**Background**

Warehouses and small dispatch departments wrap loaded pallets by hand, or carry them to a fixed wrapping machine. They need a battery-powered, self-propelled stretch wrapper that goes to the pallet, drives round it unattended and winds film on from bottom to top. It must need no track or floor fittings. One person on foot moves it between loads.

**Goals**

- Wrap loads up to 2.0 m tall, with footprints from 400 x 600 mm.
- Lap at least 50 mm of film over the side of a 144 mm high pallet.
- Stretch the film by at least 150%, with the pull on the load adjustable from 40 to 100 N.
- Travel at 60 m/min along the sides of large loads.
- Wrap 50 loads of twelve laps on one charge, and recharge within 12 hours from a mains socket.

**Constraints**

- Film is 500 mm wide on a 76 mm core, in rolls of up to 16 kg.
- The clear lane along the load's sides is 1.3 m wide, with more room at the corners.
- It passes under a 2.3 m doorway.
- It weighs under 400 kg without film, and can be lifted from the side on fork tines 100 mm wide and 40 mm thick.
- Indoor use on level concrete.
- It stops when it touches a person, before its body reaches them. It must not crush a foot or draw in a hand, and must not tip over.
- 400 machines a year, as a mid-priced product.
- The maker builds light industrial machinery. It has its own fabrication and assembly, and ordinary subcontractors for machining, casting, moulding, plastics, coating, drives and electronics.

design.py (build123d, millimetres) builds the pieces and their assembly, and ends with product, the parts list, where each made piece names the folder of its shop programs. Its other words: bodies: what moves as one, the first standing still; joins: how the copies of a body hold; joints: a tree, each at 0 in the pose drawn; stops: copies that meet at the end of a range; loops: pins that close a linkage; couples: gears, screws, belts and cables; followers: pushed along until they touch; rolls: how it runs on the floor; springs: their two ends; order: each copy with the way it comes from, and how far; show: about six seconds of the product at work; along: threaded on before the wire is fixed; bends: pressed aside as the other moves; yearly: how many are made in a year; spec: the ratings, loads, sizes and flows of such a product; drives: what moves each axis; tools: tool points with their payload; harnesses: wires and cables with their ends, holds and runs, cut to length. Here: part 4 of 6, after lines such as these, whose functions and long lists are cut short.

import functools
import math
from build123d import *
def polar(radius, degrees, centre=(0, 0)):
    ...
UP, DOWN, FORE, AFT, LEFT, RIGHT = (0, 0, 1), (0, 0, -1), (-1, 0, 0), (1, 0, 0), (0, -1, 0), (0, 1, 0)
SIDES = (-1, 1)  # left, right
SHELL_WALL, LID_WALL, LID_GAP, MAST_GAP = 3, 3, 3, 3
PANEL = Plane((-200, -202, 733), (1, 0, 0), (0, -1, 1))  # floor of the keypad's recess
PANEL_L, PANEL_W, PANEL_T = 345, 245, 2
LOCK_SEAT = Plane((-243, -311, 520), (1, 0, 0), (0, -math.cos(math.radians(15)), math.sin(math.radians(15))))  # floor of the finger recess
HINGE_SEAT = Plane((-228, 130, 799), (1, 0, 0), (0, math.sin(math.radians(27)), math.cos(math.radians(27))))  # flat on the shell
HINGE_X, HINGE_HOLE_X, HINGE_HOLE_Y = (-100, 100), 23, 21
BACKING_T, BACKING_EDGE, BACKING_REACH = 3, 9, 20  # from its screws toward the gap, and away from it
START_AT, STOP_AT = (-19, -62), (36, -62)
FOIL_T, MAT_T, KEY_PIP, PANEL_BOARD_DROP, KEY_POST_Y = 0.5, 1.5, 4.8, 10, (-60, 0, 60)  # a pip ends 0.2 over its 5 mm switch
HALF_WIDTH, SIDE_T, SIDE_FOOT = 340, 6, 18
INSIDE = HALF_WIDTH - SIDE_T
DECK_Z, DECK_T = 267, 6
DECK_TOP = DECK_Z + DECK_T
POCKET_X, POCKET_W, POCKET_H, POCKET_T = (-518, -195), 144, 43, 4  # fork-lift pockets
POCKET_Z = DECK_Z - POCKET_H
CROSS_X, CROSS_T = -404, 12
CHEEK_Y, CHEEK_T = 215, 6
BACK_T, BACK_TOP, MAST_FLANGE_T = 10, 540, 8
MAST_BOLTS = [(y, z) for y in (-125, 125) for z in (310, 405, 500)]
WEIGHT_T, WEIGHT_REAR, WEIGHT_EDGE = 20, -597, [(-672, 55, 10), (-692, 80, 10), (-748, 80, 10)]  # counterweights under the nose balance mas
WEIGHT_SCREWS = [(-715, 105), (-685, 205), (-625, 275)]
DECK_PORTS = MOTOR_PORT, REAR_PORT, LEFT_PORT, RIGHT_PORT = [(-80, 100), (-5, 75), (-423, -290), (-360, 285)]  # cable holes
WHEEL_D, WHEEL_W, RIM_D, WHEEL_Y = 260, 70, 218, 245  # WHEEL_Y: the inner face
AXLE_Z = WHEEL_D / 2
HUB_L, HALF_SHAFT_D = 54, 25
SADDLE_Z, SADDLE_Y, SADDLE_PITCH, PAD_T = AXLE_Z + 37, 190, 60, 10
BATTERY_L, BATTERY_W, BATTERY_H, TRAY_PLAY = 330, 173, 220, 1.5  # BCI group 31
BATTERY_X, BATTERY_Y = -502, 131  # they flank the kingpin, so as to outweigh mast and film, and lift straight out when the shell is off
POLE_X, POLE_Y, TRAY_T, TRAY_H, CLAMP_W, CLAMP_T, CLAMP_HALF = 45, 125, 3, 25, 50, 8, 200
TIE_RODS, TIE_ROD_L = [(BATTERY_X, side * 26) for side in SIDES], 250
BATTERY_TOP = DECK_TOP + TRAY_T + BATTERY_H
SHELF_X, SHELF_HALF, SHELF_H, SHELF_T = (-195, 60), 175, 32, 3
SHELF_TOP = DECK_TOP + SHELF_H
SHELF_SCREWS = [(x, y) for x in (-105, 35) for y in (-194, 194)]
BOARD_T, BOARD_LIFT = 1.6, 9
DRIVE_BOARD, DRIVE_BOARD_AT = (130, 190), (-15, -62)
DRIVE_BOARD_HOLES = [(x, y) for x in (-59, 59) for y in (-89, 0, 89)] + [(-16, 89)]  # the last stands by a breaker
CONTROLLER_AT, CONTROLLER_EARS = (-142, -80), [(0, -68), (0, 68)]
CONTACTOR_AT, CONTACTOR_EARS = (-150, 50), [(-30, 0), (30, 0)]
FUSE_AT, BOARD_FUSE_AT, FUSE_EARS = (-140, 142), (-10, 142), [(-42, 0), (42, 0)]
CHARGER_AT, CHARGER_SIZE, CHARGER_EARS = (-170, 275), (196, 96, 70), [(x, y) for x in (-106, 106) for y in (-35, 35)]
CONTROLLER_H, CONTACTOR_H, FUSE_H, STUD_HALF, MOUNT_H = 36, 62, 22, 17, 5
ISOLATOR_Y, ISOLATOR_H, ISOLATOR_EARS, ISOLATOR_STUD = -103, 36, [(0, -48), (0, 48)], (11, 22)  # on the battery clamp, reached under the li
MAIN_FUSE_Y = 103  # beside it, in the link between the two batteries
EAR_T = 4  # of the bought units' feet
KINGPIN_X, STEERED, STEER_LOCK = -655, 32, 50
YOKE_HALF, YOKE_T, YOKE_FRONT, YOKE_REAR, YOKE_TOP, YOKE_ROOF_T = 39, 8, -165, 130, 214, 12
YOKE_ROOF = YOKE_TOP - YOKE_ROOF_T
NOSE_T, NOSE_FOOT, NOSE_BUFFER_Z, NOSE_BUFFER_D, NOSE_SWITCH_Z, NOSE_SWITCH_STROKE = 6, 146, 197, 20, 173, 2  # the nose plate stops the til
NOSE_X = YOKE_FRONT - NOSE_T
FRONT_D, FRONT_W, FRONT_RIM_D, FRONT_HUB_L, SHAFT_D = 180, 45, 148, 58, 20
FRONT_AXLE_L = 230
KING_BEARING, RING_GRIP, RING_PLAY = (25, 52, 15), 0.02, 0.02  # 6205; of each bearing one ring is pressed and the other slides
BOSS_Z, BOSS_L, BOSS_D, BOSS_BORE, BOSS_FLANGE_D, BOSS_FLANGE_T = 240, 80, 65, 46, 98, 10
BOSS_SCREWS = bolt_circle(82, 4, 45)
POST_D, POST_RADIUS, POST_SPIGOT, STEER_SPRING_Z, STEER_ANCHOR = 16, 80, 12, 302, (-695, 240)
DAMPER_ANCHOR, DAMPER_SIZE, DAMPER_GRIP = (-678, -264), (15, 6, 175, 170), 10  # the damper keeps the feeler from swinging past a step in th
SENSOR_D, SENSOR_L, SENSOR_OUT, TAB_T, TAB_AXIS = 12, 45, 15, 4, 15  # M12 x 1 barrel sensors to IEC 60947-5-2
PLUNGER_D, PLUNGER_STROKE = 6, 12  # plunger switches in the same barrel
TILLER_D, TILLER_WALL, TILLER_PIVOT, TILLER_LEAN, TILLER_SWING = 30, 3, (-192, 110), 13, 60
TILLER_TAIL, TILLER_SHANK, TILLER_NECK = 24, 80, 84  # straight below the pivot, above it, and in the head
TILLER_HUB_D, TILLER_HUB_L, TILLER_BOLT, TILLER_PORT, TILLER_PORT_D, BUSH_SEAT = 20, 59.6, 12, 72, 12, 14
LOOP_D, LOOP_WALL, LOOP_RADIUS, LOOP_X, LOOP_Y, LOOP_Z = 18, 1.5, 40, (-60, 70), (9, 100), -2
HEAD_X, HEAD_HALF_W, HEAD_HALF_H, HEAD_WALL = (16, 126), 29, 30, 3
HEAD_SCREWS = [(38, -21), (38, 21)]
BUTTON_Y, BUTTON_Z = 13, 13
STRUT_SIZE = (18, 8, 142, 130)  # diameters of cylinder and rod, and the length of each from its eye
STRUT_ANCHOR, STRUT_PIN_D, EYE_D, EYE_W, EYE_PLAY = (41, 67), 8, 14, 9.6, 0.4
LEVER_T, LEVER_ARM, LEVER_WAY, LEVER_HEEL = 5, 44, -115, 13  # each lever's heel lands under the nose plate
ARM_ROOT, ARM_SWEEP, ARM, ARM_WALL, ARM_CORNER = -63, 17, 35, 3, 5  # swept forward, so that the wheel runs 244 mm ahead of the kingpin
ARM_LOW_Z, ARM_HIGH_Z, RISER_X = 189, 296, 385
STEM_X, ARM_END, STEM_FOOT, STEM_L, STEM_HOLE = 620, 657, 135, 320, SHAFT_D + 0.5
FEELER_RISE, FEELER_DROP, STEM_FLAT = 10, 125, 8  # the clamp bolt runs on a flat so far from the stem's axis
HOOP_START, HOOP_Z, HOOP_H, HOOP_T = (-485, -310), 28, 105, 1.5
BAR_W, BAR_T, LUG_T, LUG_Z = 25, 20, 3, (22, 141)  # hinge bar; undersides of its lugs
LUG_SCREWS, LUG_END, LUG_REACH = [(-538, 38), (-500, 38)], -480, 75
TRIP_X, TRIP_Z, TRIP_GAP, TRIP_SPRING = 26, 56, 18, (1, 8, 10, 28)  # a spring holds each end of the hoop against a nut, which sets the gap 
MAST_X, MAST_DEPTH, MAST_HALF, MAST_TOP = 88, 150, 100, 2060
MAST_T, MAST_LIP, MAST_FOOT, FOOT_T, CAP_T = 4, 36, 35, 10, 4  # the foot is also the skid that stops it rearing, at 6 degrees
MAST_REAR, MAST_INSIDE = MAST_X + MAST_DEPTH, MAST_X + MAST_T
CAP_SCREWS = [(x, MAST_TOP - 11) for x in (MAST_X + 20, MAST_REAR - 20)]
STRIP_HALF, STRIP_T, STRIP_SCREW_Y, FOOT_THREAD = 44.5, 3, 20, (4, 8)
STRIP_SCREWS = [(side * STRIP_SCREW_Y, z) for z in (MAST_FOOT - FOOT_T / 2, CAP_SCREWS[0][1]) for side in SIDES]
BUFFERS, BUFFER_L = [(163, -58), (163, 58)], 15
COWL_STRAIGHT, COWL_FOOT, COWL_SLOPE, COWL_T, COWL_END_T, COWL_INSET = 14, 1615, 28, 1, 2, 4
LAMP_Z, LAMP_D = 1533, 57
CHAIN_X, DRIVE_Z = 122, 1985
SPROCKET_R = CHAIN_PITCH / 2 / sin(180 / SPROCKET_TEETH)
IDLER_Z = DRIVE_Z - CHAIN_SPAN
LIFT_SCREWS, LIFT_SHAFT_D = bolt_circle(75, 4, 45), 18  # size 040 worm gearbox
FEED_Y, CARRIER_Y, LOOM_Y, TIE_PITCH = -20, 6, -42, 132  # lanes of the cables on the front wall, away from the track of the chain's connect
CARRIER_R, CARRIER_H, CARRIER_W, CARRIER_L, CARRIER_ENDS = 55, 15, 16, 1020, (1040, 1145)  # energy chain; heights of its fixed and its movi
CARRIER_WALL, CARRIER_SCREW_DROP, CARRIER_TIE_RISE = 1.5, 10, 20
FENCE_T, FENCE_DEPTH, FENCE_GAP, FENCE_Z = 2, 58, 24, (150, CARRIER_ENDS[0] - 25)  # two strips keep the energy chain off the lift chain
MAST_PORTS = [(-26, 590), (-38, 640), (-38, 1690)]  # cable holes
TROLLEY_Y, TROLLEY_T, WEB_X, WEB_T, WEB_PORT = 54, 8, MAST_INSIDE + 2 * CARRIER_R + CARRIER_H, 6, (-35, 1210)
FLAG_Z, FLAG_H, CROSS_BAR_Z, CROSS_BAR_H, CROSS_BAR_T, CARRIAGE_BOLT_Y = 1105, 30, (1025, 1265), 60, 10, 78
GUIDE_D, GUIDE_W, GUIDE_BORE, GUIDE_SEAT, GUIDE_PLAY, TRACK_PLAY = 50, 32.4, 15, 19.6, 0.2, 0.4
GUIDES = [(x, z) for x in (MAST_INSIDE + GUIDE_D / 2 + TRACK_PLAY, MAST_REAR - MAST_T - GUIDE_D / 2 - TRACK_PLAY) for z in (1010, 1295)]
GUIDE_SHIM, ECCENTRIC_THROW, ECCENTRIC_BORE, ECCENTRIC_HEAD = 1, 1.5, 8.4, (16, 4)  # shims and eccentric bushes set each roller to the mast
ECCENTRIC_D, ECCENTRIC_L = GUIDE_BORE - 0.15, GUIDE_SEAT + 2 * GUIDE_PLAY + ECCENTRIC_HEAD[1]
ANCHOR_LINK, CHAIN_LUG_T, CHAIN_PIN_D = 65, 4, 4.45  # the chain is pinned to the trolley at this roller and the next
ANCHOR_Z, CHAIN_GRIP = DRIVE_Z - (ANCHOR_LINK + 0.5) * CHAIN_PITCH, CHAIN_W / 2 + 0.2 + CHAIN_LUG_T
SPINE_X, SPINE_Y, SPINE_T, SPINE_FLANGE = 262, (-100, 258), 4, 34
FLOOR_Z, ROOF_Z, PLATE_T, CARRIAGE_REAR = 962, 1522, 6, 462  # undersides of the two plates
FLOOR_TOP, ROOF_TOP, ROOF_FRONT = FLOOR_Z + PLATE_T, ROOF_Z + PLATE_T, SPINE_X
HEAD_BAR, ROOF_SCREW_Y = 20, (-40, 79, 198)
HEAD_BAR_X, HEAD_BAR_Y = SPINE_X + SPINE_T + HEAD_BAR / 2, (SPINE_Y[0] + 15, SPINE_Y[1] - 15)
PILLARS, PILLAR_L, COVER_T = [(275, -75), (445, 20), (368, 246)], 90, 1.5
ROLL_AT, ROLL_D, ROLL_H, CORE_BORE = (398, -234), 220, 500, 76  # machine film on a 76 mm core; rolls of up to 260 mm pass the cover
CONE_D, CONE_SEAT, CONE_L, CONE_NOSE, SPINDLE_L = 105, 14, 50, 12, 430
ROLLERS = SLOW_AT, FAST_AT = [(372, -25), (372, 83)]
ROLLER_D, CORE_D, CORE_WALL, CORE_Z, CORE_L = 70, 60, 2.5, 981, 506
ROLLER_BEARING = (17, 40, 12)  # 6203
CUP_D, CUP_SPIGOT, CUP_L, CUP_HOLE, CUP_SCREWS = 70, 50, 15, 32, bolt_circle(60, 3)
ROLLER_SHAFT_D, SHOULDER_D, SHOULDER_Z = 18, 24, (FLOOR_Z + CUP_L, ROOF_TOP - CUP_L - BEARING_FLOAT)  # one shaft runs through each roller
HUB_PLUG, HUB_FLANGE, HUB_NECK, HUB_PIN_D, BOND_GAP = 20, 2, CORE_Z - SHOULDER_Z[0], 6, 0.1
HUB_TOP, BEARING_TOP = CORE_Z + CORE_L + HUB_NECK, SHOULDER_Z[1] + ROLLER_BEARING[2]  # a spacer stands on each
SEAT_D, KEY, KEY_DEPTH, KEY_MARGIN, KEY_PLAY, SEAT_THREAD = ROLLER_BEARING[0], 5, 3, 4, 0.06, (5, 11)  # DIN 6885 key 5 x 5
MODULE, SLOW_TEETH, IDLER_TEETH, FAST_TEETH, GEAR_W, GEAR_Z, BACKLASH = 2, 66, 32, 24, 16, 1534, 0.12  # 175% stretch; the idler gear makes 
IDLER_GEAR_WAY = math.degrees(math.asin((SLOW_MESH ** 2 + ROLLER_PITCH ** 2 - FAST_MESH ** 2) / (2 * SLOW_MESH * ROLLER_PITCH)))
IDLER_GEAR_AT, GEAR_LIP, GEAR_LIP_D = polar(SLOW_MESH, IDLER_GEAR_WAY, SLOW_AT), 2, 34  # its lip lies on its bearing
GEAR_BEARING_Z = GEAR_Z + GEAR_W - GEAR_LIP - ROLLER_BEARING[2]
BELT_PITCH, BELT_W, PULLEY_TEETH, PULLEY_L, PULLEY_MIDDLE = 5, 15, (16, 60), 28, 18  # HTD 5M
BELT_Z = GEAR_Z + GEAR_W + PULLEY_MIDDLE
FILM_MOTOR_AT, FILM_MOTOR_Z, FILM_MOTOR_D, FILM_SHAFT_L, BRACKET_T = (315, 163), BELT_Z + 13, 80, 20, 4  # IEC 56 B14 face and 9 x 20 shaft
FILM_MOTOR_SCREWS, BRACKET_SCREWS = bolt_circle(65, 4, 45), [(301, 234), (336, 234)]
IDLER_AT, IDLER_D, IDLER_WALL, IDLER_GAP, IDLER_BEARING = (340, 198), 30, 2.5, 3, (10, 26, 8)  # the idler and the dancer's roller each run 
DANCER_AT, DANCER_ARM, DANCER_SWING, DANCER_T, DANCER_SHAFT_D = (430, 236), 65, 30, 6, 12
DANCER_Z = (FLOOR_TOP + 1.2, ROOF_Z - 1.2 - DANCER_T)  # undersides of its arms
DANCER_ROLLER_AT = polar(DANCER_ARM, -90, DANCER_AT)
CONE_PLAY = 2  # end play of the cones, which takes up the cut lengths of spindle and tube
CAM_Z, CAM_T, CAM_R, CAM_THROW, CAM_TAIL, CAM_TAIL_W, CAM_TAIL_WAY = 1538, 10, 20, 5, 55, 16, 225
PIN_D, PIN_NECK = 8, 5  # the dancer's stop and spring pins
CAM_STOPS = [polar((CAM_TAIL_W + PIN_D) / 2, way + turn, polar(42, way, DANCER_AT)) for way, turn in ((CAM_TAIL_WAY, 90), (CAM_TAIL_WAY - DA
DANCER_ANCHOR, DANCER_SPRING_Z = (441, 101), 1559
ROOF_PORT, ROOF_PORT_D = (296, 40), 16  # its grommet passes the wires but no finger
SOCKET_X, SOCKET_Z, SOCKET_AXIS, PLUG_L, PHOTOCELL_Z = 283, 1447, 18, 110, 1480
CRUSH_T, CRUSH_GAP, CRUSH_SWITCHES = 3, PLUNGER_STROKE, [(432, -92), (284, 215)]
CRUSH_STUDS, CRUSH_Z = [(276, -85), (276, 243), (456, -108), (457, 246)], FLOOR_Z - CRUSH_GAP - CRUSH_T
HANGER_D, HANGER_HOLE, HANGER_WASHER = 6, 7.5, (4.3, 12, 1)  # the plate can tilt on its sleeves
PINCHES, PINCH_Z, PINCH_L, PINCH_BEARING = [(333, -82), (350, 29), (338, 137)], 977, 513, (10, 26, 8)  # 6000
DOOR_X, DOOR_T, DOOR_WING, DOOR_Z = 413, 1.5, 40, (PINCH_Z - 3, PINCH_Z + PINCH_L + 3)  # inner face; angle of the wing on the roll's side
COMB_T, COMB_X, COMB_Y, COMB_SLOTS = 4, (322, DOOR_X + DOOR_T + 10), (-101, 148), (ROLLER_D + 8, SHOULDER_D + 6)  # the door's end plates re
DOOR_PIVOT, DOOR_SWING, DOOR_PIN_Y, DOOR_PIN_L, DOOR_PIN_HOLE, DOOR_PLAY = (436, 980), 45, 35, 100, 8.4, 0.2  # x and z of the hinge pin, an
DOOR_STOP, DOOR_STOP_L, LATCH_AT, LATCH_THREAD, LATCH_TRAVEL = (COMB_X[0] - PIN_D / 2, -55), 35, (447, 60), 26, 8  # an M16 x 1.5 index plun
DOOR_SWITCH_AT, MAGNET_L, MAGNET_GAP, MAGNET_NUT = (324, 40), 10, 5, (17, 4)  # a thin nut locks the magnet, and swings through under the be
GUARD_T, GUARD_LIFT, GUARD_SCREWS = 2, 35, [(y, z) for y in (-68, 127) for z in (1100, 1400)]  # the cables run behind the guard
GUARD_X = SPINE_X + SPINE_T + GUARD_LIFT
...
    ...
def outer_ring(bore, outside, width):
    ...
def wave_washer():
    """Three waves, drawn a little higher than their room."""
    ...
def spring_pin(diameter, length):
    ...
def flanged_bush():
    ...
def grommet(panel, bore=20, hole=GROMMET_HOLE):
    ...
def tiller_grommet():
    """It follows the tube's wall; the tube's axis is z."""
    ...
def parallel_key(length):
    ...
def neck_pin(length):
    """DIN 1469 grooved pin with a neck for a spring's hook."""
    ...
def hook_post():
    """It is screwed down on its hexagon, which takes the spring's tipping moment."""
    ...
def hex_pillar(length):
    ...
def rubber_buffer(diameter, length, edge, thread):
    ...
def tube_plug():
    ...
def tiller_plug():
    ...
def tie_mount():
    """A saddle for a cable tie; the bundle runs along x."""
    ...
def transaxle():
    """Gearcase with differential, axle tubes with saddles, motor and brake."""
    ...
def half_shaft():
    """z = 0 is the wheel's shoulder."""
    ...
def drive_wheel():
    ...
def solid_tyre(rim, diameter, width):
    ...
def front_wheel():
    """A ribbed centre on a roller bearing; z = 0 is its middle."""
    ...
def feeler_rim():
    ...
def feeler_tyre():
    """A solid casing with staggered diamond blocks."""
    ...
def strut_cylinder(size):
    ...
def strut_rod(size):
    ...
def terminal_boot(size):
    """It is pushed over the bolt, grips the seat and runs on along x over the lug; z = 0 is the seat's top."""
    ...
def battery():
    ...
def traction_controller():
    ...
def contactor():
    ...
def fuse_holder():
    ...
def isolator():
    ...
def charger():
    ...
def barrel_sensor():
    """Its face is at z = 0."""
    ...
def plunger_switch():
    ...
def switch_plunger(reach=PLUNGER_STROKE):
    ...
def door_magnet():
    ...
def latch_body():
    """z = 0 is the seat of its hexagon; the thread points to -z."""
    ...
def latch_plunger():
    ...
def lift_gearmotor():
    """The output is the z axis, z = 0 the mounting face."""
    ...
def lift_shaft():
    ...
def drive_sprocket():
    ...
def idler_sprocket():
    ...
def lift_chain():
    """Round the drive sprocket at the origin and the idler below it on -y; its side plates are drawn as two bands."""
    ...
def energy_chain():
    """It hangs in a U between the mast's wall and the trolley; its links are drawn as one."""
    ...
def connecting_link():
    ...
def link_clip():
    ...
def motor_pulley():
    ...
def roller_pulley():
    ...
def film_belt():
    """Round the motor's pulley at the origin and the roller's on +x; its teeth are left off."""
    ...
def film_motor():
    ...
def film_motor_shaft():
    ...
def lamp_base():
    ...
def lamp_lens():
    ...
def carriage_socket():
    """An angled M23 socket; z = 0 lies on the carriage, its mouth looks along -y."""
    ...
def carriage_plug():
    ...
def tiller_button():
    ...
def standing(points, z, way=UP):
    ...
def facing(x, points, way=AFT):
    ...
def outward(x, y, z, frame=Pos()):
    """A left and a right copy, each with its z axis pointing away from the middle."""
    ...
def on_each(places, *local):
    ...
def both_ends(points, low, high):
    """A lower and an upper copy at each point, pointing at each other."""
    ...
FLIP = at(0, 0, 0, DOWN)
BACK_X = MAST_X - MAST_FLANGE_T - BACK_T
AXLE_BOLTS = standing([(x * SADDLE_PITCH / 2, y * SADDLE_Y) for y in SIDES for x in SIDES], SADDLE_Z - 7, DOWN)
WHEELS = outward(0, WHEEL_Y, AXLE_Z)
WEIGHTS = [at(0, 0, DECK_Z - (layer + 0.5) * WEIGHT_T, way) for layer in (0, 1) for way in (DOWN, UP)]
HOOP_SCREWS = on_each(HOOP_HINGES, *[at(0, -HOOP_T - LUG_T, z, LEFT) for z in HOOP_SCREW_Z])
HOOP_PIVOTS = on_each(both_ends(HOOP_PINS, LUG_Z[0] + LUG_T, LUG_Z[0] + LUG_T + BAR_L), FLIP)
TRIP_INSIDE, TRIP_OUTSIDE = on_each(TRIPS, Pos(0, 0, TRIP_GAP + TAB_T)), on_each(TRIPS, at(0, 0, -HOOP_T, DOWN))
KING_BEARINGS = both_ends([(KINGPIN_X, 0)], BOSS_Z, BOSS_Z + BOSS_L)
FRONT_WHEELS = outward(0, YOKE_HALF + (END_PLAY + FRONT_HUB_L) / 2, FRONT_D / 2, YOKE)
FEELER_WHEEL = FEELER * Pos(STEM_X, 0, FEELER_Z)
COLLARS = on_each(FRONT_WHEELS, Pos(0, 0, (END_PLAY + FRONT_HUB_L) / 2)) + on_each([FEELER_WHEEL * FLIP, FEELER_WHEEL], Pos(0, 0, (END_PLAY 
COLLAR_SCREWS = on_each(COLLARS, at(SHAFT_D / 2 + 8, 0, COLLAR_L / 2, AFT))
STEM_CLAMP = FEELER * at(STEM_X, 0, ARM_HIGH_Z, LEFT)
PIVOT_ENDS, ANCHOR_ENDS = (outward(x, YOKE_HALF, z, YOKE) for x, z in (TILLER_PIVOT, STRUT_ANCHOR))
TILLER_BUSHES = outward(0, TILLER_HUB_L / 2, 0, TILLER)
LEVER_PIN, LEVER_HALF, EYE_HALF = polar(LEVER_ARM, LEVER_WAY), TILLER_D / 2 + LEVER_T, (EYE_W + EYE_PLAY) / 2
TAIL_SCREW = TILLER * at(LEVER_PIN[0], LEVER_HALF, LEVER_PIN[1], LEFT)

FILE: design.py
NOSE_BUFFER, NOSE_SWITCH = (YOKE * at(NOSE_X, 0, z, FORE) for z in (NOSE_BUFFER_Z, NOSE_SWITCH_Z))
TILLER_BUTTONS = [HEAD * at(HEAD_X[1], side * BUTTON_Y, BUTTON_Z, AFT) for side in SIDES]

LIFT_DRIVE, SPROCKET, LAMP = at(MAST_X, 0, DRIVE_Z, AFT), at(CHAIN_X, 0, DRIVE_Z, AFT), at(MAST_X, 0, LAMP_Z, FORE)
CHAIN_IDLER = at(CHAIN_X, 0, IDLER_Z, AFT, LEFT)
MAST_CAP_SCREWS = [place for x, z in CAP_SCREWS for place in outward(x, MAST_HALF + CAP_T + 0.1, z)]
GUIDE_PINS = [at(x, side * (TROLLEY_Y + TROLLEY_T + GUIDE_SHIM), z, (0, side, 0), UP) for x, z in GUIDES for side in SIDES]
GUIDE_SCREWS = on_each(GUIDE_PINS, Pos(-ECCENTRIC_THROW, 0))
CARRIER_STUD, CARRIER_SCREW = at(MAST_INSIDE, *carrier_screws()[0], AFT), at(WEB_X - CARRIER_WALL, *carrier_screws()[1], FORE)
CHAIN_ANCHOR = at(CHAIN_X, SPROCKET_R, ANCHOR_Z, AFT)

CUPS = both_ends(ROLLERS, FLOOR_Z, ROOF_TOP)
ROLLER_BEARINGS = [*on_each(both_ends(ROLLERS, *SHOULDER_Z), FLIP), at(*IDLER_GEAR_AT, GEAR_BEARING_Z)]
ROLLER_HUBS = both_ends(ROLLERS, CORE_Z, CORE_Z + CORE_L)
DOOR_PIN = at(DOOR_PIVOT[0], DOOR_PIN_Y + DOOR_PIN_L, DOOR_PIVOT[1], LEFT)
DOOR_EARS = on_each([DOOR_PIN], *[Pos(0, 0, DOOR_PIN_L / 2 + side * (DOOR_PIN_L / 2 - PLATE_T - DOOR_PLAY - COMB_T / 2)) for side in SIDES])
PINCH_BEARINGS, LATCH = both_ends(PINCHES, PINCH_Z, PINCH_Z + PINCH_L), at(*LATCH_AT, DOOR_Z[1], DOWN)
IDLER_GEAR = at(*IDLER_GEAR_AT, GEAR_Z) * Rot(0, 0, 180 + IDLER_GEAR_WAY + (IDLER_GEAR_WAY * SLOW_TEETH - 180) / IDLER_TEETH)  # turned into mesh
SEAT_ENDS = [at(*SLOW_AT, GEAR_Z + GEAR_W), at(*FAST_AT, GEAR_Z + GEAR_W + PULLEY_L), at(*IDLER_GEAR_AT, GEAR_BEARING_Z + ROLLER_BEARING[2])]
MOTOR_PULLEY = at(*FILM_MOTOR_AT, BELT_Z + PULLEY_MIDDLE, DOWN)
DANCER_ARMS = [at(*DANCER_AT, DANCER_Z[0] + DANCER_T, DOWN, LEFT), at(*DANCER_AT, DANCER_Z[1], UP, LEFT)]
IDLER_BEARINGS = on_each(both_ends([IDLER_AT], FLOOR_TOP, ROOF_Z) + both_ends([DANCER_ROLLER_AT], DANCER_Z[0] + DANCER_T, DANCER_Z[1]), Pos(0, 0, IDLER_GAP))
CONES = on_each(both_ends([ROLL_AT], FLOOR_TOP, FLOOR_TOP + SPINDLE_L), Pos(0, 0, CONE_PLAY / 2))
PLUG = at(SOCKET_X, SPINE_Y[0] - SOCKET_AXIS, SOCKET_Z - 14, DOWN)
LIMIT_SENSORS = facing(MAST_INSIDE, limit_sensors())
CORNER_SENSOR, DANCER_SENSOR = CORNER_TAB * Pos(0, 0, SENSOR_OUT), DANCER_TAB * FLIP * Pos(0, 0, SENSOR_OUT)
PHOTOCELL, PLUNGERS = at(SOCKET_X, SPINE_Y[1] + 8, PHOTOCELL_Z, RIGHT), standing(CRUSH_SWITCHES, FLOOR_Z, DOWN)

SENSOR_NUTS = [CORNER_TAB * FLIP, *facing(MAST_X, limit_sensors(), FORE), DANCER_TAB * Pos(0, 0, TAB_T), PHOTOCELL * Pos(0, 0, -8), PHOTOCELL * at(0, 0, -8 - SPINE_T, DOWN),
               *standing(CRUSH_SWITCHES, FLOOR_TOP), SWITCH_TAB * Pos(0, 0, TAB_T), at(SWITCH_SEAT[0], INSIDE, SWITCH_SEAT[1], LEFT), NOSE_SWITCH * at(0, 0, -NOSE_T, DOWN), at(*DOOR_SWITCH_AT, ROOF_TOP)]

BATTERIES = [at(BATTERY_X, side * BATTERY_Y, DECK_TOP + TRAY_T, UP, (0, -side, 0)) for side in SIDES]
CONTROLLER, CONTACTOR, FUSE, BOARD_FUSE = standing([CONTROLLER_AT, CONTACTOR_AT, FUSE_AT, BOARD_FUSE_AT], SHELF_TOP)
CHARGER, ISOLATOR, MAIN_FUSE = at(*CHARGER_AT, DECK_TOP), at(BATTERY_X, ISOLATOR_Y, BATTERY_TOP + CLAMP_T), at(BATTERY_X, MAIN_FUSE_Y, BATTERY_TOP + CLAMP_T, UP, RIGHT)
# Terminals under the lid, with x along the cable: minus and plus of each battery; both studs of the main switch and of the main fuse
POLES = [at(*spot(place, POLE_X, side * POLE_Y, BATTERY_H + 4)) for place in BATTERIES for side in SIDES]
LINK_STUDS = [*[at(*spot(ISOLATOR, side * ISOLATOR_STUD[0], ISOLATOR_STUD[1], ISOLATOR_H + 4), UP, way) for side, way in zip(SIDES, (FORE, RIGHT))],
              *[at(*spot(MAIN_FUSE, side * STUD_HALF, 0, FUSE_H + 4), UP, way) for side, way in zip(SIDES, (LEFT, FORE))]]
DRIVE_BOARD_POSTS = shifted(DRIVE_BOARD_HOLES, DRIVE_BOARD_AT)
SHELL_SCREWS = on_each(LIP_SCREWS, Pos(0, 0, SHELL_WALL + 0.3))
KEYPAD, LOCK = PANEL.location, LOCK_SEAT.location
HINGES = [HINGE_SEAT.location * Pos(x, 0) for x in HINGE_X]
BACKINGS = on_each([HINGE_SEAT.location], at(0, HINGE_HOLE_Y, -SHELL_WALL, DOWN, FORE), at(0, -HINGE_HOLE_Y, LID_GAP, DOWN))
KEYPAD_FACE = PANEL_T + FOIL_T
START, STOP = KEYPAD * Pos(*START_AT, KEYPAD_FACE), KEYPAD * Pos(*STOP_AT, KEYPAD_FACE + FOIL_T)
FEED_TOP, TILLER_PAIR_Z = CARRIER_ENDS[0] + CARRIER_TIE_RISE, 120
MOUNTS = {  # tie mounts: what each sticks on, and its place with x along the cable
    "shelf": ("Electrics shelf-1", at(-95, 45, SHELF_TOP, UP, LEFT)),
    **{f"deck {n}": ("Deck-1", at(x, y, DECK_TOP, UP, way)) for n, (x, y, way) in
       enumerate([(-170, -216, FORE), (-365, -245, (-1, -0.5, 0)), (-250, -110, RIGHT), (-440, 0, FORE), (-265, 170, RIGHT)], 1)},
    "cross plate": ("Cross plate-1", at(CROSS_X, -220, 190, FORE)),
    "left guard": ("Left side plate-1", at(-430, -INSIDE, 110, RIGHT, DOWN)),
    "right guard": ("Right side plate-1", at(SWITCH_SEAT[0], INSIDE, 180, LEFT, DOWN)),
    "yoke": ("Yoke cheek-2", YOKE * at(-94, YOKE_HALF - YOKE_T, TILLER_PAIR_Z, LEFT, FORE)),
    **{name: ("Back plate-1", at(BACK_X, y, z, FORE, way)) for name, y, z, way in
       [("feed", MAST_PORTS[0][0], 490, UP), ("loom", MAST_PORTS[1][0], 470, UP), ("back 1", -80, 390, RIGHT), ("back 2", 70, 390, RIGHT), ("back 3", 150, 460, UP)]},
    **{f"spine {n}": ("Carriage spine-1", at(SPINE_X + SPINE_T, y, SOCKET_Z, AFT)) for n, y in enumerate((-25, 120), 1)},
    **{f"crush {n}": ("Carriage spine-1", at(SPINE_X + SPINE_T, 20, FLOOR_TOP + 127 + k * TIE_PITCH, AFT, DOWN)) for n, k in enumerate((2, 1, 0), 1)},
    "crush left": ("Carriage floor-1", at(345, -116, FLOOR_TOP)),
    "crush right": ("Carriage spine-1", at(SPINE_X + SPINE_T, 130, 1050, AFT)),
    "bar": ("Trolley bar-2", at(SPINE_X - 10.5, -81, CROSS_BAR_Z[1] - CROSS_BAR_H / 2, DOWN, LEFT)),
    "roof": ("Carriage roof-1", at(370, 149, ROOF_TOP)),
    "shell": ("Hinge backing-1", BACKINGS[0] * Pos(-30, 4, BACKING_T)),
    "lid": ("Hinge backing-2", BACKINGS[1] * at(-30, 5.5, BACKING_T, UP, (-1, 1, 0))),
}
SADDLES = {  # where the chain's grease reaches, the ties go through welded steel saddles
    **{f"loom {n}": ("Mast-1", at(MAST_INSIDE, LOOM_Y, z, AFT, UP)) for n, z in enumerate(range(MAST_PORTS[1][1] + 52, 1650, TIE_PITCH), 1)},
    **{f"feed {n}": ("Mast-1", at(MAST_INSIDE, FEED_Y, z, AFT, UP)) for n, z in enumerate(range(FEED_TOP - 3 * TIE_PITCH, FEED_TOP + 1, TIE_PITCH), 1)},
    "bow": ("Mast-1", at(MAST_INSIDE, (FEED_Y + CARRIER_Y) / 2, FEED_TOP + 90, AFT)),
    "loop": ("Mast-1", at(MAST_INSIDE, CARRIER_Y, FEED_TOP, AFT, DOWN)),
    "trolley": ("Trolley web-1", at(WEB_X, CARRIER_Y, CARRIER_ENDS[1] + CARRIER_TIE_RISE, FORE, DOWN)),
}


def copies(piece, places):
    return [place * piece for place in places]


if __name__ == "__main__":
    assembly = Compound(children=[
        at(0, 0, DECK_Z) * make_deck(),  # Deck-1
        *copies(make_fork_pocket(), [at(x, 0, POCKET_Z) for x in POCKET_X]),  # Fork pocket
        at(POCKET_X[1], 0, POCKET_Z) * make_pocket_filler(),  # Pocket filler-1
        at(CROSS_X, 0, 0, AFT) * make_cross_plate(),  # Cross plate-1
        at(0, -INSIDE, 0, LEFT) * make_left_side_plate(),  # Left side plate-1
        at(0, HALF_WIDTH, 0, LEFT) * make_right_side_plate(),  # Right side plate-1
        *copies(make_chassis_cheek(), [at(0, side * CHEEK_Y, 0, LEFT) for side in SIDES]),  # Chassis cheek
        *copies(make_axle_pad(), [at(0, side * SADDLE_Y, SADDLE_Z, UP, (side, 0, 0)) for side in SIDES]),  # Axle pad
        at(BACK_X, 0, 0, AFT) * make_back_plate(),  # Back plate-1
        *copies(make_gusset(), [at(BACK_X, side * CHEEK_Y, DECK_TOP, LEFT) for side in SIDES]),  # Gusset
        *copies(make_battery_tray(), on_each(BATTERIES, Pos(0, 0, -TRAY_T))),  # Battery tray
        *copies(plain_nut(8, 13, 6.8), standing(TIE_RODS, DECK_TOP)),  # Deck nut
        *copies(make_anchor_post(), standing([STEER_ANCHOR, DAMPER_ANCHOR], DECK_TOP)),  # Anchor post
        CORNER_TAB * make_sensor_tab(),  # Corner sensor tab-1
        at(0, 0, LUG_Z[1]) * make_upper_left_lug(),  # Upper left lug-1
        *copies(make_right_lug(), [at(0, 0, z) for z in LUG_Z]),  # Right lug
        *copies(make_bumper_stop(), standing(HOOP_STOPS, LUG_Z[0])),  # Bumper stop
        *copies(make_spring_tab(), on_each(TRIPS, Pos(0, 0, TRIP_GAP))),  # Spring tab
        *copies(make_nose_weight(), WEIGHTS),  # Nose weight
        *copies(cap_screw(6, 50), standing(both_sides(WEIGHT_SCREWS), DECK_Z - 2 * WEIGHT_T, DOWN)),  # Weight screw

        at(0, 0, AXLE_Z) * transaxle(),  # Transaxle-1
        *copies(half_shaft(), WHEELS),  # Half shaft
        *copies(cap_screw(8, 20), AXLE_BOLTS),  # Axle screw
        *copies(drive_wheel(), WHEELS),  # Drive wheel
        *copies(solid_tyre(RIM_D, WHEEL_D, WHEEL_W), WHEELS),  # Drive tyre
        *copies(ring(13, 37, 3), on_each(WHEELS, Pos(0, 0, HUB_L))),  # Wheel washer
        *copies(lock_nut(12), on_each(WHEELS, Pos(0, 0, HUB_L + 3))),  # Wheel nut

        at(0, 0, LUG_Z[0]) * make_lower_left_lug(),  # Lower left lug-1
        *copies(clinch_nut(5), [at(x, LUG_T - INSIDE, z, RIGHT) for x, z in LUG_SCREWS]),  # Lug nut
        *copies(sunk_screw(5, 12), [at(x, -HALF_WIDTH, z, LEFT) for x, z in LUG_SCREWS]),  # Lug screw
        SWITCH_TAB * make_sensor_tab(),  # Bumper switch tab-1
        *copies(barrel_sensor() + switch_plunger(), SWITCHES),  # Bumper switch
        at(0, 0, HOOP_Z) * make_bumper_hoop(),  # Bumper hoop-1
        *copies(make_bumper_hinge(), on_each(HOOP_HINGES, Pos(0, BAR_T / 2, LUG_Z[0] + LUG_T))),  # Bumper hinge
        *copies(make_clamp_strip(), on_each(HOOP_HINGES, at(0, -HOOP_T, 0, LEFT))),  # Clamp strip
        *copies(button_screw(5, 16), HOOP_SCREWS),  # Hoop screw
        *copies(shoulder_screw(6, 4, 5, 7), HOOP_PIVOTS),  # Hoop pivot screw
        *copies(make_bumper_spring(), TRIPS),  # Bumper spring
        *copies(hex_bolt(5, 35), [TRIP_INSIDE[0], TRIP_OUTSIDE[1]]),  # Trip screw
        *copies(lock_nut(5), [TRIP_OUTSIDE[0], TRIP_INSIDE[1]]),  # Trip nut

        at(KINGPIN_X, 0, BOSS_Z) * make_steering_boss(),  # Steering boss-1
        *copies(cap_screw(8, 16), standing(shifted(BOSS_SCREWS, (KINGPIN_X, 0)), DECK_TOP)),  # Boss screw
        *copies(outer_ring(*KING_BEARING), KING_BEARINGS),  # Kingpin bearing outer ring
        *copies(inner_ring(*KING_BEARING), KING_BEARINGS),  # Kingpin bearing inner ring
        YOKE * Pos(0, 0, YOKE_TOP) * make_kingpin(),  # Kingpin-1
        YOKE * Pos(0, 0, BOSS_Z + KING_BEARING[2]) * make_kingpin_spacer(),  # Kingpin spacer-1
        YOKE * Pos(0, 0, BOSS_Z + BOSS_L) * lock_nut(20),  # Kingpin nut-1
        YOKE * Pos(0, 0, YOKE_ROOF) * make_yoke_roof(),  # Yoke roof-1
        *copies(make_yoke_cheek(), [YOKE * at(0, side * (YOKE_HALF - YOKE_T / 2), 0, LEFT) for side in SIDES]),  # Yoke cheek
        YOKE * Pos(-POST_RADIUS, 0, YOKE_TOP) * make_steering_post(),  # Steering post-1
        YOKE * at(0, FRONT_AXLE_L / 2, FRONT_D / 2, LEFT) * make_front_axle(),  # Front axle-1
        YOKE * at(NOSE_X, 0, 0, AFT) * make_yoke_nose(),  # Yoke nose-1
        between(STEER_HOOKS) * make_steering_spring(),  # Steering spring-1
        DAMPER * strut_cylinder(DAMPER_SIZE),  # Steering damper-1
        DAMPER * at(0, 0, DAMPER_SPAN, DOWN) * strut_rod(DAMPER_SIZE),  # Steering damper rod-1
        *copies(shoulder_screw(STRUT_PIN_D, DAMPER_GRIP, 6, 9, low_head=True), standing([DAMPER_ANCHOR, POST_AT], POST_TOP)),  # Damper screw
        CORNER_SENSOR * barrel_sensor(),  # Corner sensor-1
        *copies(front_wheel(), FRONT_WHEELS),  # Front wheel
        *copies(solid_tyre(FRONT_RIM_D, FRONT_D, FRONT_W), on_each(FRONT_WHEELS, Pos(0, 0, -FRONT_W / 2))),  # Front tyre
        *copies(make_collar(), COLLARS),  # Collar
        *copies(set_screw(6, 8), COLLAR_SCREWS),  # Collar screw

        FEELER * Pos(0, 0, ARM_LOW_Z) * make_lower_feeler_arm(),  # Lower feeler arm-1
        FEELER * at(RISER_X, 0, ARM_LOW_Z, FORE, UP) * make_feeler_riser(),  # Feeler riser-1
        FEELER * Pos(RISER_X, 0, ARM_HIGH_Z) * make_upper_feeler_arm(),  # Upper feeler arm-1
        FEELER * at(ARM_END, 0, ARM_HIGH_Z, AFT) * tube_plug(),  # Tube plug-1
        STEM_CLAMP * Pos(0, 0, ARM / 2) * plain_nut(10, 16, 8.4),  # Weld nut-1
        STEM_CLAMP * Pos(0, 0, ARM / 2 + 8.4) * plain_nut(10, 16, 5),  # Jam nut-1
        STEM_CLAMP * Pos(0, 0, STEM_FLAT + 25) * hex_bolt(10, 25),  # Stem clamp bolt-1
        FEELER * Pos(STEM_X, 0, STEM_FOOT) * make_feeler_stem(),  # Feeler stem-1
        FEELER_WHEEL * feeler_rim(),  # Feeler wheel-1
        FEELER_WHEEL * feeler_tyre(),  # Feeler tyre-1

        TILLER * make_tiller(),  # Tiller-1
        TILLER * Pos(0, 0, -TILLER_TAIL) * tiller_plug(),  # Tiller plug-1
        TILLER * tiller_grommet(),  # Tiller grommet-1
        TILLER * at(0, TILLER_HUB_L / 2, 0, LEFT) * make_tiller_hub(),  # Tiller hub-1
        *copies(make_tiller_lever(), [TILLER * at(0, side * (LEVER_HALF - LEVER_T / 2), 0, LEFT) for side in SIDES]),  # Tiller lever
        *copies(flanged_bush(), TILLER_BUSHES),  # Tiller bush
        *copies(make_handle_loop(), [HEAD * at(sum(LOOP_X) / 2, 0, LOOP_Z, UP, (side, 0, 0)) for side in SIDES]),  # Handle loop
        HEAD * make_head_top(),  # Head top-1
        HEAD * make_head_bottom(),  # Head bottom-1
        *copies(pan_screw(3.5, 16), on_each([HEAD], *standing(HEAD_SCREWS, -6, DOWN))),  # Head screw
        *copies(tiller_button(), TILLER_BUTTONS),  # Travel button
        *copies(plain_nut(16, 19, 3), on_each(TILLER_BUTTONS, at(0, 0, -HEAD_WALL, DOWN))),  # Travel button nut
        PIVOT_ENDS[0] * hex_bolt(TILLER_BOLT, 100),  # Tiller pivot bolt-1
        PIVOT_ENDS[1] * lock_nut(TILLER_BOLT),  # Tiller pivot nut-1
        NOSE_BUFFER * Pos(0, 0, NOSE_X - behind_tiller(NOSE_BUFFER_Z, NOSE_BUFFER_D) - NOSE_BUFFER_D / 2) * rubber_buffer(NOSE_BUFFER_D, NOSE_BUFFER_D, NOSE_BUFFER_D / 2, 18),  # Tiller buffer-1
        NOSE_BUFFER * plain_nut(6, 10, 5.2),  # Tiller buffer nut-1
        NOSE_SWITCH * plunger_switch(),  # Tiller switch-1
        NOSE_SWITCH * switch_plunger(NOSE_X - behind_tiller(NOSE_SWITCH_Z, PLUNGER_D) + PLUNGER_D / 2),  # Tiller switch plunger-1
        STRUT * strut_cylinder(STRUT_SIZE),  # Gas spring-1
        STRUT * at(0, 0, STRUT_SPAN, DOWN) * strut_rod(STRUT_SIZE),  # Gas spring rod-1
        ANCHOR_ENDS[0] * ring(*WASHER[8]),  # Anchor washer-1
        ANCHOR_ENDS[1] * FLIP * shoulder_screw(STRUT_PIN_D, 80, 6, 8, low_head=True),  # Anchor screw-1
        ANCHOR_ENDS[1] * lock_nut(6),  # Anchor nut-1
        *copies(ring(STRUT_PIN_D + 0.2, 12, YOKE_HALF - YOKE_T - EYE_HALF), outward(STRUT_ANCHOR[0], EYE_HALF, STRUT_ANCHOR[1], YOKE)),  # Anchor spacer
        TAIL_SCREW * shoulder_screw(STRUT_PIN_D, 2 * LEVER_HALF, 6, 10, low_head=True),  # Tail screw-1
        *copies(ring(STRUT_PIN_D + 0.2, 12, TILLER_D / 2 - EYE_HALF), outward(LEVER_PIN[0], EYE_HALF, LEVER_PIN[1], TILLER)),  # Tail spacer
        TAIL_SCREW * FLIP * lock_nut(6),  # Tail nut-1

        Pos(MAST_X, 0) * make_mast(),  # Mast-1
        at(MAST_X - MAST_FLANGE_T, 0, 0, AFT) * make_mast_flange(),  # Mast flange-1
        at(0, 0, MAST_FOOT - FOOT_T) * make_mast_foot(),  # Mast foot-1
        *copies(make_chain_fence(), [at(MAST_INSIDE, CARRIER_Y + side * (FENCE_GAP + FENCE_T) / 2, 0, LEFT) for side in SIDES]),  # Chain fence
        *copies(tie_mount(), [place for _, place in SADDLES.values()]),  # Tie saddle
        *copies(ring(*WASHER[10]), facing(MAST_X, MAST_BOLTS)),  # Mast washer
        *copies(hex_bolt(10, 20), facing(MAST_X + WASHER[10][2], MAST_BOLTS)),  # Mast bolt
        at(0, 0, MAST_TOP) * make_mast_cap(),  # Mast cap-1
        *copies(button_screw(4, 10), MAST_CAP_SCREWS),  # Mast cap screw
        Pos(MAST_REAR, 0) * make_closing_strip(),  # Closing strip-1
        *copies(button_screw(4, 8), facing(MAST_REAR + STRIP_T, STRIP_SCREWS)),  # Strip screw
        *copies(rubber_buffer(25, BUFFER_L, 3, 6), both_ends(BUFFERS, MAST_FOOT, MAST_TOP)),  # Buffer
        at(MAST_X, 0, COWL_FOOT) * make_cowl(),  # Cowl-1
        at(MAST_X, 0, COWL_FOOT + COWL_INSET) * make_cowl_floor(),  # Cowl floor-1
        at(MAST_X, 0, MAST_TOP, DOWN) * make_cowl_roof(),  # Cowl roof-1
        *copies(clinch_nut(4), facing(MAST_X - COWL_END_T, cowl_screws(), FORE)),  # Cowl nut
        *copies(cap_screw(4, 10), facing(MAST_INSIDE, cowl_screws())),  # Cowl screw
        LAMP * lamp_base(),  # Warning lamp-1
        LAMP * lamp_lens(),  # Lamp lens-1
        *copies(barrel_sensor(), LIMIT_SENSORS),  # Limit sensor
        *copies(plain_nut(SENSOR_D, 18, 6), SENSOR_NUTS),  # Sensor nut
        *copies(grommet(MAST_T), facing(MAST_X, MAST_PORTS)),  # Mast grommet
        LIFT_DRIVE * lift_gearmotor(),  # Lift gearmotor-1
        LIFT_DRIVE * lift_shaft(),  # Lift shaft-1
        *copies(cap_screw(6, 14), facing(MAST_INSIDE, shifted(LIFT_SCREWS, (0, DRIVE_Z)))),  # Gearmotor screw
        SPROCKET * drive_sprocket(),  # Drive sprocket-1
        SPROCKET * at(0, LIFT_SHAFT_D / 2 + 12, -15, RIGHT) * set_screw(6, 12),  # Sprocket screw-1
        SPROCKET * lift_chain(),  # Lift chain-1
        CHAIN_IDLER * idler_sprocket(),  # Idler sprocket-1
        CHAIN_IDLER * Pos(0, 0, -10) * ring(12.1, 19, 20),  # Idler sprocket race-1
        at(MAST_INSIDE, 0, IDLER_Z, AFT) * make_tension_block(),  # Tension block-1
        at(MAST_X, 0, IDLER_Z, FORE) * ring(*WASHER[12]),  # Idler washer-1
        at(MAST_X - WASHER[12][2], 0, IDLER_Z, FORE) * hex_bolt(12, 65),  # Idler bolt-1
        CHAIN_IDLER * Pos(0, 0, 10) * lock_nut(12),  # Idler nut-1
        at(MAST_INSIDE + 10, 0, MAST_FOOT - FOOT_T, DOWN) * hex_bolt(8, 50),  # Tension screw-1

        *copies(make_trolley_side(), [at(0, side * (TROLLEY_Y + TROLLEY_T / 2), 0, LEFT) for side in SIDES]),  # Trolley side
        at(WEB_X, 0, 0, AFT) * make_trolley_web(),  # Trolley web-1
        *copies(make_trolley_bar(), facing(SPINE_X - CROSS_BAR_T, [(0, z) for z in CROSS_BAR_Z])),  # Trolley bar
        *copies(make_chain_lug(), [CHAIN_ANCHOR * Pos(0, 0, z) for z in (-CHAIN_GRIP, CHAIN_GRIP - CHAIN_LUG_T)]),  # Chain lug
        Pos(0, CARRIER_Y) * energy_chain(),  # Energy chain-1
        CARRIER_STUD * stud(4, 6),  # Energy chain stud-1
        CARRIER_STUD * Pos(0, 0, CARRIER_WALL) * plain_nut(4, 7, 3.2),  # Energy chain nut-1
        CARRIER_SCREW * button_screw(4, 6),  # Energy chain screw-1
        CHAIN_ANCHOR * connecting_link(),  # Connecting link-1
        CHAIN_ANCHOR * link_clip(),  # Link clip-1
        *copies(make_guide_roller(), on_each(GUIDE_PINS, Pos(0, 0, GUIDE_PLAY))),  # Guide roller
        *copies(low_cap_screw(8, 35), on_each(GUIDE_SCREWS, Pos(0, 0, ECCENTRIC_L))),  # Guide roller screw
        *copies(ring(8.2, 20, GUIDE_SHIM), on_each(GUIDE_SCREWS, FLIP)),  # Guide shim
        *copies(make_eccentric_bush(), GUIDE_PINS),  # Eccentric bush

        Pos(SPINE_X, 0) * make_carriage_spine(),  # Carriage spine-1
        at(0, 0, FLOOR_Z) * make_carriage_floor(),  # Carriage floor-1
        at(HEAD_BAR_X, 0, ROOF_Z - HEAD_BAR / 2) * make_head_bar(),  # Head bar-1
        *copies(cap_screw(8, 16), facing(SPINE_X + SPINE_T, carriage_bolts())),  # Carriage screw
        at(0, 0, ROOF_Z) * make_carriage_roof(),  # Carriage roof-1
        DANCER_TAB * make_sensor_tab(),  # Dancer sensor tab-1
        *copies(cap_screw(8, 20), standing([(HEAD_BAR_X, y) for y in ROOF_SCREW_Y], ROOF_TOP)),  # Roof screw

        *copies(make_bearing_cup(), CUPS),  # Bearing cup
        *copies(button_screw(5, 12), on_each(CUPS, *standing(CUP_SCREWS, 0, DOWN))),  # Cup screw
        *copies(outer_ring(*ROLLER_BEARING), ROLLER_BEARINGS),  # Roller bearing outer ring
        *copies(inner_ring(*ROLLER_BEARING), ROLLER_BEARINGS),  # Roller bearing inner ring
        *copies(make_roller_core(), standing(ROLLERS, CORE_Z)),  # Roller core
        *copies(make_roller_cover(), standing(ROLLERS, CORE_Z)),  # Roller cover
        *copies(make_roller_hub(), ROLLER_HUBS),  # Roller hub
        *copies(spring_pin(HUB_PIN_D, CORE_D), on_each(ROLLER_HUBS, at(0, -CORE_D / 2, HUB_PLUG / 2, RIGHT))),  # Hub pin
        *copies(wave_washer(), on_each(CUPS[1::2], Pos(0, 0, CUP_L - ROLLER_BEARING[2]))),  # Wave washer
        *copies(ring(ROLLER_SHAFT_D + 0.2, SHOULDER_D, SHOULDER_Z[1] - HUB_TOP), standing(ROLLERS, HUB_TOP)),  # Hub spacer
        *copies(ring(SEAT_D + 0.2, SHOULDER_D, GEAR_Z - BEARING_TOP), standing(ROLLERS, BEARING_TOP)),  # Gear spacer
        at(*SLOW_AT, CORE_Z) * make_slow_shaft(),  # Slow shaft-1
        at(*FAST_AT, CORE_Z) * make_fast_shaft(),  # Fast shaft-1
        SEAT_ENDS[0] * Pos(SEAT_D / 2 - KEY_DEPTH, 0, -GEAR_W / 2) * parallel_key(GEAR_W - KEY_MARGIN),  # Slow key-1
        SEAT_ENDS[1] * Pos(SEAT_D / 2 - KEY_DEPTH, 0, -(GEAR_W + PULLEY_L) / 2) * parallel_key(GEAR_W + PULLEY_L - KEY_MARGIN),  # Fast key-1
        at(*SLOW_AT, GEAR_Z) * make_slow_gear(),  # Slow gear-1
        at(*FAST_AT, GEAR_Z) * make_fast_gear(),  # Fast gear-1
        at(*IDLER_GEAR_AT, ROOF_TOP) * make_gear_stud(),  # Gear stud-1
        IDLER_GEAR * make_idler_gear(),  # Idler gear-1
        at(*FAST_AT, GEAR_Z + GEAR_W) * roller_pulley(),  # Roller pulley-1
        *copies(ring(5.3, 20, 1.5), SEAT_ENDS),  # End washer
        *copies(button_screw(5, 10), on_each(SEAT_ENDS, Pos(0, 0, 1.5))),  # End screw
        at(0, 0, ROOF_TOP) * make_motor_bracket(),  # Motor bracket-1
        *copies(ring(*WASHER[6]), standing(BRACKET_SCREWS, ROOF_TOP + BRACKET_T)),  # Bracket washer
        *copies(cap_screw(6, 12), standing(BRACKET_SCREWS, ROOF_TOP + BRACKET_T + WASHER[6][2])),  # Bracket screw
        at(*FILM_MOTOR_AT, FILM_MOTOR_Z) * film_motor(),  # Film motor-1
        at(*FILM_MOTOR_AT, FILM_MOTOR_Z) * film_motor_shaft(),  # Film motor shaft-1
        *copies(cap_screw(5, 12), standing(shifted(FILM_MOTOR_SCREWS, FILM_MOTOR_AT), FILM_MOTOR_Z - BRACKET_T, DOWN)),  # Film motor screw
        MOTOR_PULLEY * motor_pulley(),  # Motor pulley-1
        MOTOR_PULLEY * at(0, -9.5, PULLEY_MIDDLE, LEFT) * set_screw(4, 5),  # Pulley screw-1
        at(*FILM_MOTOR_AT, BELT_Z, UP, tuple(Vector(FAST_AT) - Vector(FILM_MOTOR_AT))) * film_belt(),  # Film belt-1
        at(*IDLER_AT, FLOOR_TOP) * make_idler_axle(),  # Idler axle-1
        IDLER_BEARINGS[0] * make_idler_tube(),  # Idler tube-1
        *copies(outer_ring(*IDLER_BEARING), IDLER_BEARINGS),  # Idler bearing outer ring
        *copies(inner_ring(*IDLER_BEARING), IDLER_BEARINGS),  # Idler bearing inner ring
        *copies(button_screw(6, 16), on_each(both_ends([IDLER_AT], FLOOR_Z, ROOF_TOP), FLIP)),  # Idler screw
        at(*DANCER_AT, FLOOR_Z) * make_dancer_shaft(),  # Dancer shaft-1
        *copies(make_dancer_arm(), DANCER_ARMS),  # Dancer arm
        *copies(flanged_bush(), both_ends([DANCER_AT], FLOOR_TOP, ROOF_Z)),  # Dancer bush
        at(*DANCER_ROLLER_AT, DANCER_Z[0] + DANCER_T) * make_dancer_axle(),  # Dancer axle-1
        IDLER_BEARINGS[-2] * make_dancer_tube(),  # Dancer tube-1
        *copies(sunk_screw(6, 16), on_each(DANCER_ARMS, Pos(DANCER_ARM, 0, DANCER_T))),  # Dancer screw
        at(*DANCER_AT, CAM_Z) * make_dancer_cam(),  # Dancer cam-1
        at(DANCER_AT[0] - 14, DANCER_AT[1], CAM_Z + CAM_T / 2, AFT) * ring(2.4, 4, 30),  # Cam pin-1
        at(*polar(CAM_TAIL, CAM_TAIL_WAY, DANCER_AT), CAM_Z) * neck_pin(25),  # Cam hook pin-1
        at(*DANCER_ANCHOR, ROOF_TOP) * hook_post(),  # Roof hook pin-1
        *copies(bright_bar(PIN_D, 26, 0.8), standing(CAM_STOPS, ROOF_Z)),  # Dancer stop pin
        between(DANCER_HOOKS) * make_dancer_spring(),  # Dancer spring-1
        DANCER_SENSOR * barrel_sensor(),  # Dancer sensor-1
        PHOTOCELL * barrel_sensor(),  # Photocell-1
        *copies(hex_pillar(GUARD_LIFT), facing(SPINE_X + SPINE_T, GUARD_SCREWS)),  # Guard pillar
        Pos() * make_roller_guard(),  # Roller guard-1
        *copies(button_screw(5, 10), facing(GUARD_X + GUARD_T, GUARD_SCREWS)),  # Guard screw
        Pos() * make_roller_door(),  # Roller door-1
        at(0, 0, DOOR_Z[0] - COMB_T) * make_lower_door_comb(),  # Lower door comb-1
        at(0, 0, DOOR_Z[1]) * make_upper_door_comb(),  # Upper door comb-1
        *copies(make_door_ear(), DOOR_EARS),  # Door ear
        *copies(make_door_lug(), [DOOR_PIN, DOOR_PIN * Pos(0, 0, DOOR_PIN_L - PLATE_T)]),  # Door lug
        DOOR_PIN * shoulder_screw(PIN_D, DOOR_PIN_L, 6, 10),  # Door pivot screw-1
        DOOR_PIN * FLIP * lock_nut(6),  # Door pivot nut-1
        *copies(make_pinch_axle(), standing(PINCHES, DOOR_Z[0])),  # Pinch axle
        *copies(make_pinch_tube(), standing(PINCHES, PINCH_Z)),  # Pinch tube
        at(*PINCHES[0], CORE_Z) * make_pinch_sleeve(),  # Pinch sleeve-1
        *copies(outer_ring(*PINCH_BEARING), PINCH_BEARINGS),  # Pinch bearing outer ring
        *copies(inner_ring(*PINCH_BEARING), PINCH_BEARINGS),  # Pinch bearing inner ring
        *copies(sunk_screw(5, 12), on_each(both_ends(PINCHES, *DOOR_Z), at(0, 0, -COMB_T, DOWN))),  # Pinch screw
        LATCH * latch_body(),  # Door latch-1
        LATCH * latch_plunger(),  # Door knob-1
        LATCH * at(0, 0, -COMB_T, DOWN) * plain_nut(16, 24, 8),  # Latch nut-1
        at(*DOOR_STOP, ROOF_TOP, DOWN) * bright_bar(PIN_D, DOOR_STOP_L, 0.8),  # Door stop pin-1
        at(*DOOR_SWITCH_AT, DOOR_Z[1]) * door_magnet(),  # Door magnet-1
        at(*DOOR_SWITCH_AT, DOOR_Z[1] + COMB_T) * plain_nut(SENSOR_D, *MAGNET_NUT),  # Magnet nut-1
        DOOR_SWITCH * barrel_sensor(),  # Door switch-1
        *copies(plunger_switch(), PLUNGERS),  # Crush switch
        *copies(switch_plunger(), PLUNGERS),  # Crush switch plunger
        at(0, 0, CRUSH_Z) * make_crush_plate(),  # Crush plate-1
        *copies(stud(4, 30), standing(CRUSH_STUDS, CRUSH_Z)),  # Crush plate stud
        *copies(ring(4.2, HANGER_D, CRUSH_GAP + PLATE_T), standing(CRUSH_STUDS, CRUSH_Z + CRUSH_T)),  # Hanger sleeve
        *copies(ring(*HANGER_WASHER), standing(CRUSH_STUDS, FLOOR_TOP)),  # Hanger washer
        *copies(lock_nut(4), standing(CRUSH_STUDS, FLOOR_TOP + HANGER_WASHER[2])),  # Crush plate nut
        at(SOCKET_X, SPINE_Y[0], SOCKET_Z, LEFT) * carriage_socket(),  # Carriage socket-1
        PLUG * carriage_plug(),  # Carriage plug-1
        at(*ROOF_PORT, ROOF_Z) * grommet(PLATE_T, 10, ROOF_PORT_D),  # Roof grommet-1
        *copies(hex_pillar(PILLAR_L), standing(PILLARS, ROOF_TOP)),  # Cover pillar
        COVER * make_carriage_cover(),  # Carriage cover-1
        *copies(button_screw(5, 10), standing(PILLARS, ROOF_TOP + PILLAR_L + COVER_T)),  # Cover screw
        at(*ROLL_AT, FLOOR_TOP) * make_roll_spindle(),  # Roll spindle-1
        CONES[0] * make_lower_cone(),  # Lower cone-1
        CONES[1] * make_upper_cone(),  # Upper cone-1
        CONES[0] * Pos(0, 0, CONE_L) * make_cone_tube(),  # Cone tube-1
        at(*ROLL_AT, FLOOR_TOP + SPINDLE_L) * ring(10.5, 30, 2.5),  # Spindle washer-1
        *copies(button_screw(10, 20), on_each(both_ends([ROLL_AT], FLOOR_Z, FLOOR_TOP + SPINDLE_L + 2.5), FLIP)),  # Spindle screw
        CONES[0] * Pos(0, 0, CONE_SEAT) * ring(CORE_BORE, ROLL_D, ROLL_H),  # Film roll-1

        *copies(battery(), BATTERIES),  # Battery
        at(BATTERY_X, 0, BATTERY_TOP) * make_battery_clamp(),  # Battery clamp-1
        *copies(screw(8, TIE_ROD_L, [(8, 0), (0, 0)]), standing(TIE_RODS, DECK_Z + 1 + TIE_ROD_L)),  # Battery rod
        *copies(lock_nut(8), standing(TIE_RODS, BATTERY_TOP + CLAMP_T)),  # Battery nut
        ISOLATOR * isolator(),  # Main switch-1
        *copies(cap_screw(5, 10), on_each([ISOLATOR], *standing(ISOLATOR_EARS, EAR_T))),  # Main switch screw
        MAIN_FUSE * fuse_holder(),  # Main fuse-1
        *copies(cap_screw(5, 10), on_each([MAIN_FUSE], *standing(FUSE_EARS, EAR_T))),  # Main fuse screw
        *copies(terminal_boot(8), POLES),  # Pole boot
        *copies(terminal_boot(6), LINK_STUDS),  # Stud boot
        CHARGER * charger(),  # Charger-1
        *copies(cap_screw(5, 10), standing(shifted(CHARGER_EARS, CHARGER_AT), DECK_TOP + EAR_T)),  # Charger screw
        *copies(grommet(DECK_T), standing(DECK_PORTS, DECK_Z)),  # Deck grommet
        *copies(tie_mount(), [place for _, place in MOUNTS.values()]),  # Tie mount
        at(0, 0, DECK_TOP) * make_electrics_shelf(),  # Electrics shelf-1
        *copies(cap_screw(6, 10), standing(SHELF_SCREWS, DECK_TOP + SHELF_T)),  # Shelf screw
        CONTROLLER * traction_controller(),  # Traction controller-1
        CONTACTOR * contactor(),  # Contactor-1
        FUSE * fuse_holder(),  # Traction fuse-1
        BOARD_FUSE * fuse_holder(),  # Board fuse-1
        *copies(clinch_nut(5), standing(unit_screws(), SHELF_TOP - SHELF_T, DOWN)),  # Unit nut
        *copies(cap_screw(5, 10), standing(unit_screws(), SHELF_TOP + EAR_T)),  # Unit screw
        *copies(ring(3, 4.2, SHELF_T + BOARD_LIFT), standing(DRIVE_BOARD_POSTS, SHELF_TOP - SHELF_T)),  # Drive board standoff
        at(*DRIVE_BOARD_AT, SHELF_TOP + BOARD_LIFT) * make_drive_board(),  # Drive board-1
        *copies(pan_screw(3, 6), standing(DRIVE_BOARD_POSTS, SHELF_TOP + BOARD_LIFT + BOARD_T)),  # Drive board screw

        Pos() * make_shell(),  # Shell-1
        *copies(ring(*WASHER[6]), SHELL_SCREWS),  # Shell washer
        *copies(button_screw(6, 12), on_each(SHELL_SCREWS, Pos(0, 0, WASHER[6][2]))),  # Shell screw
        Pos() * make_lid(),  # Lid-1
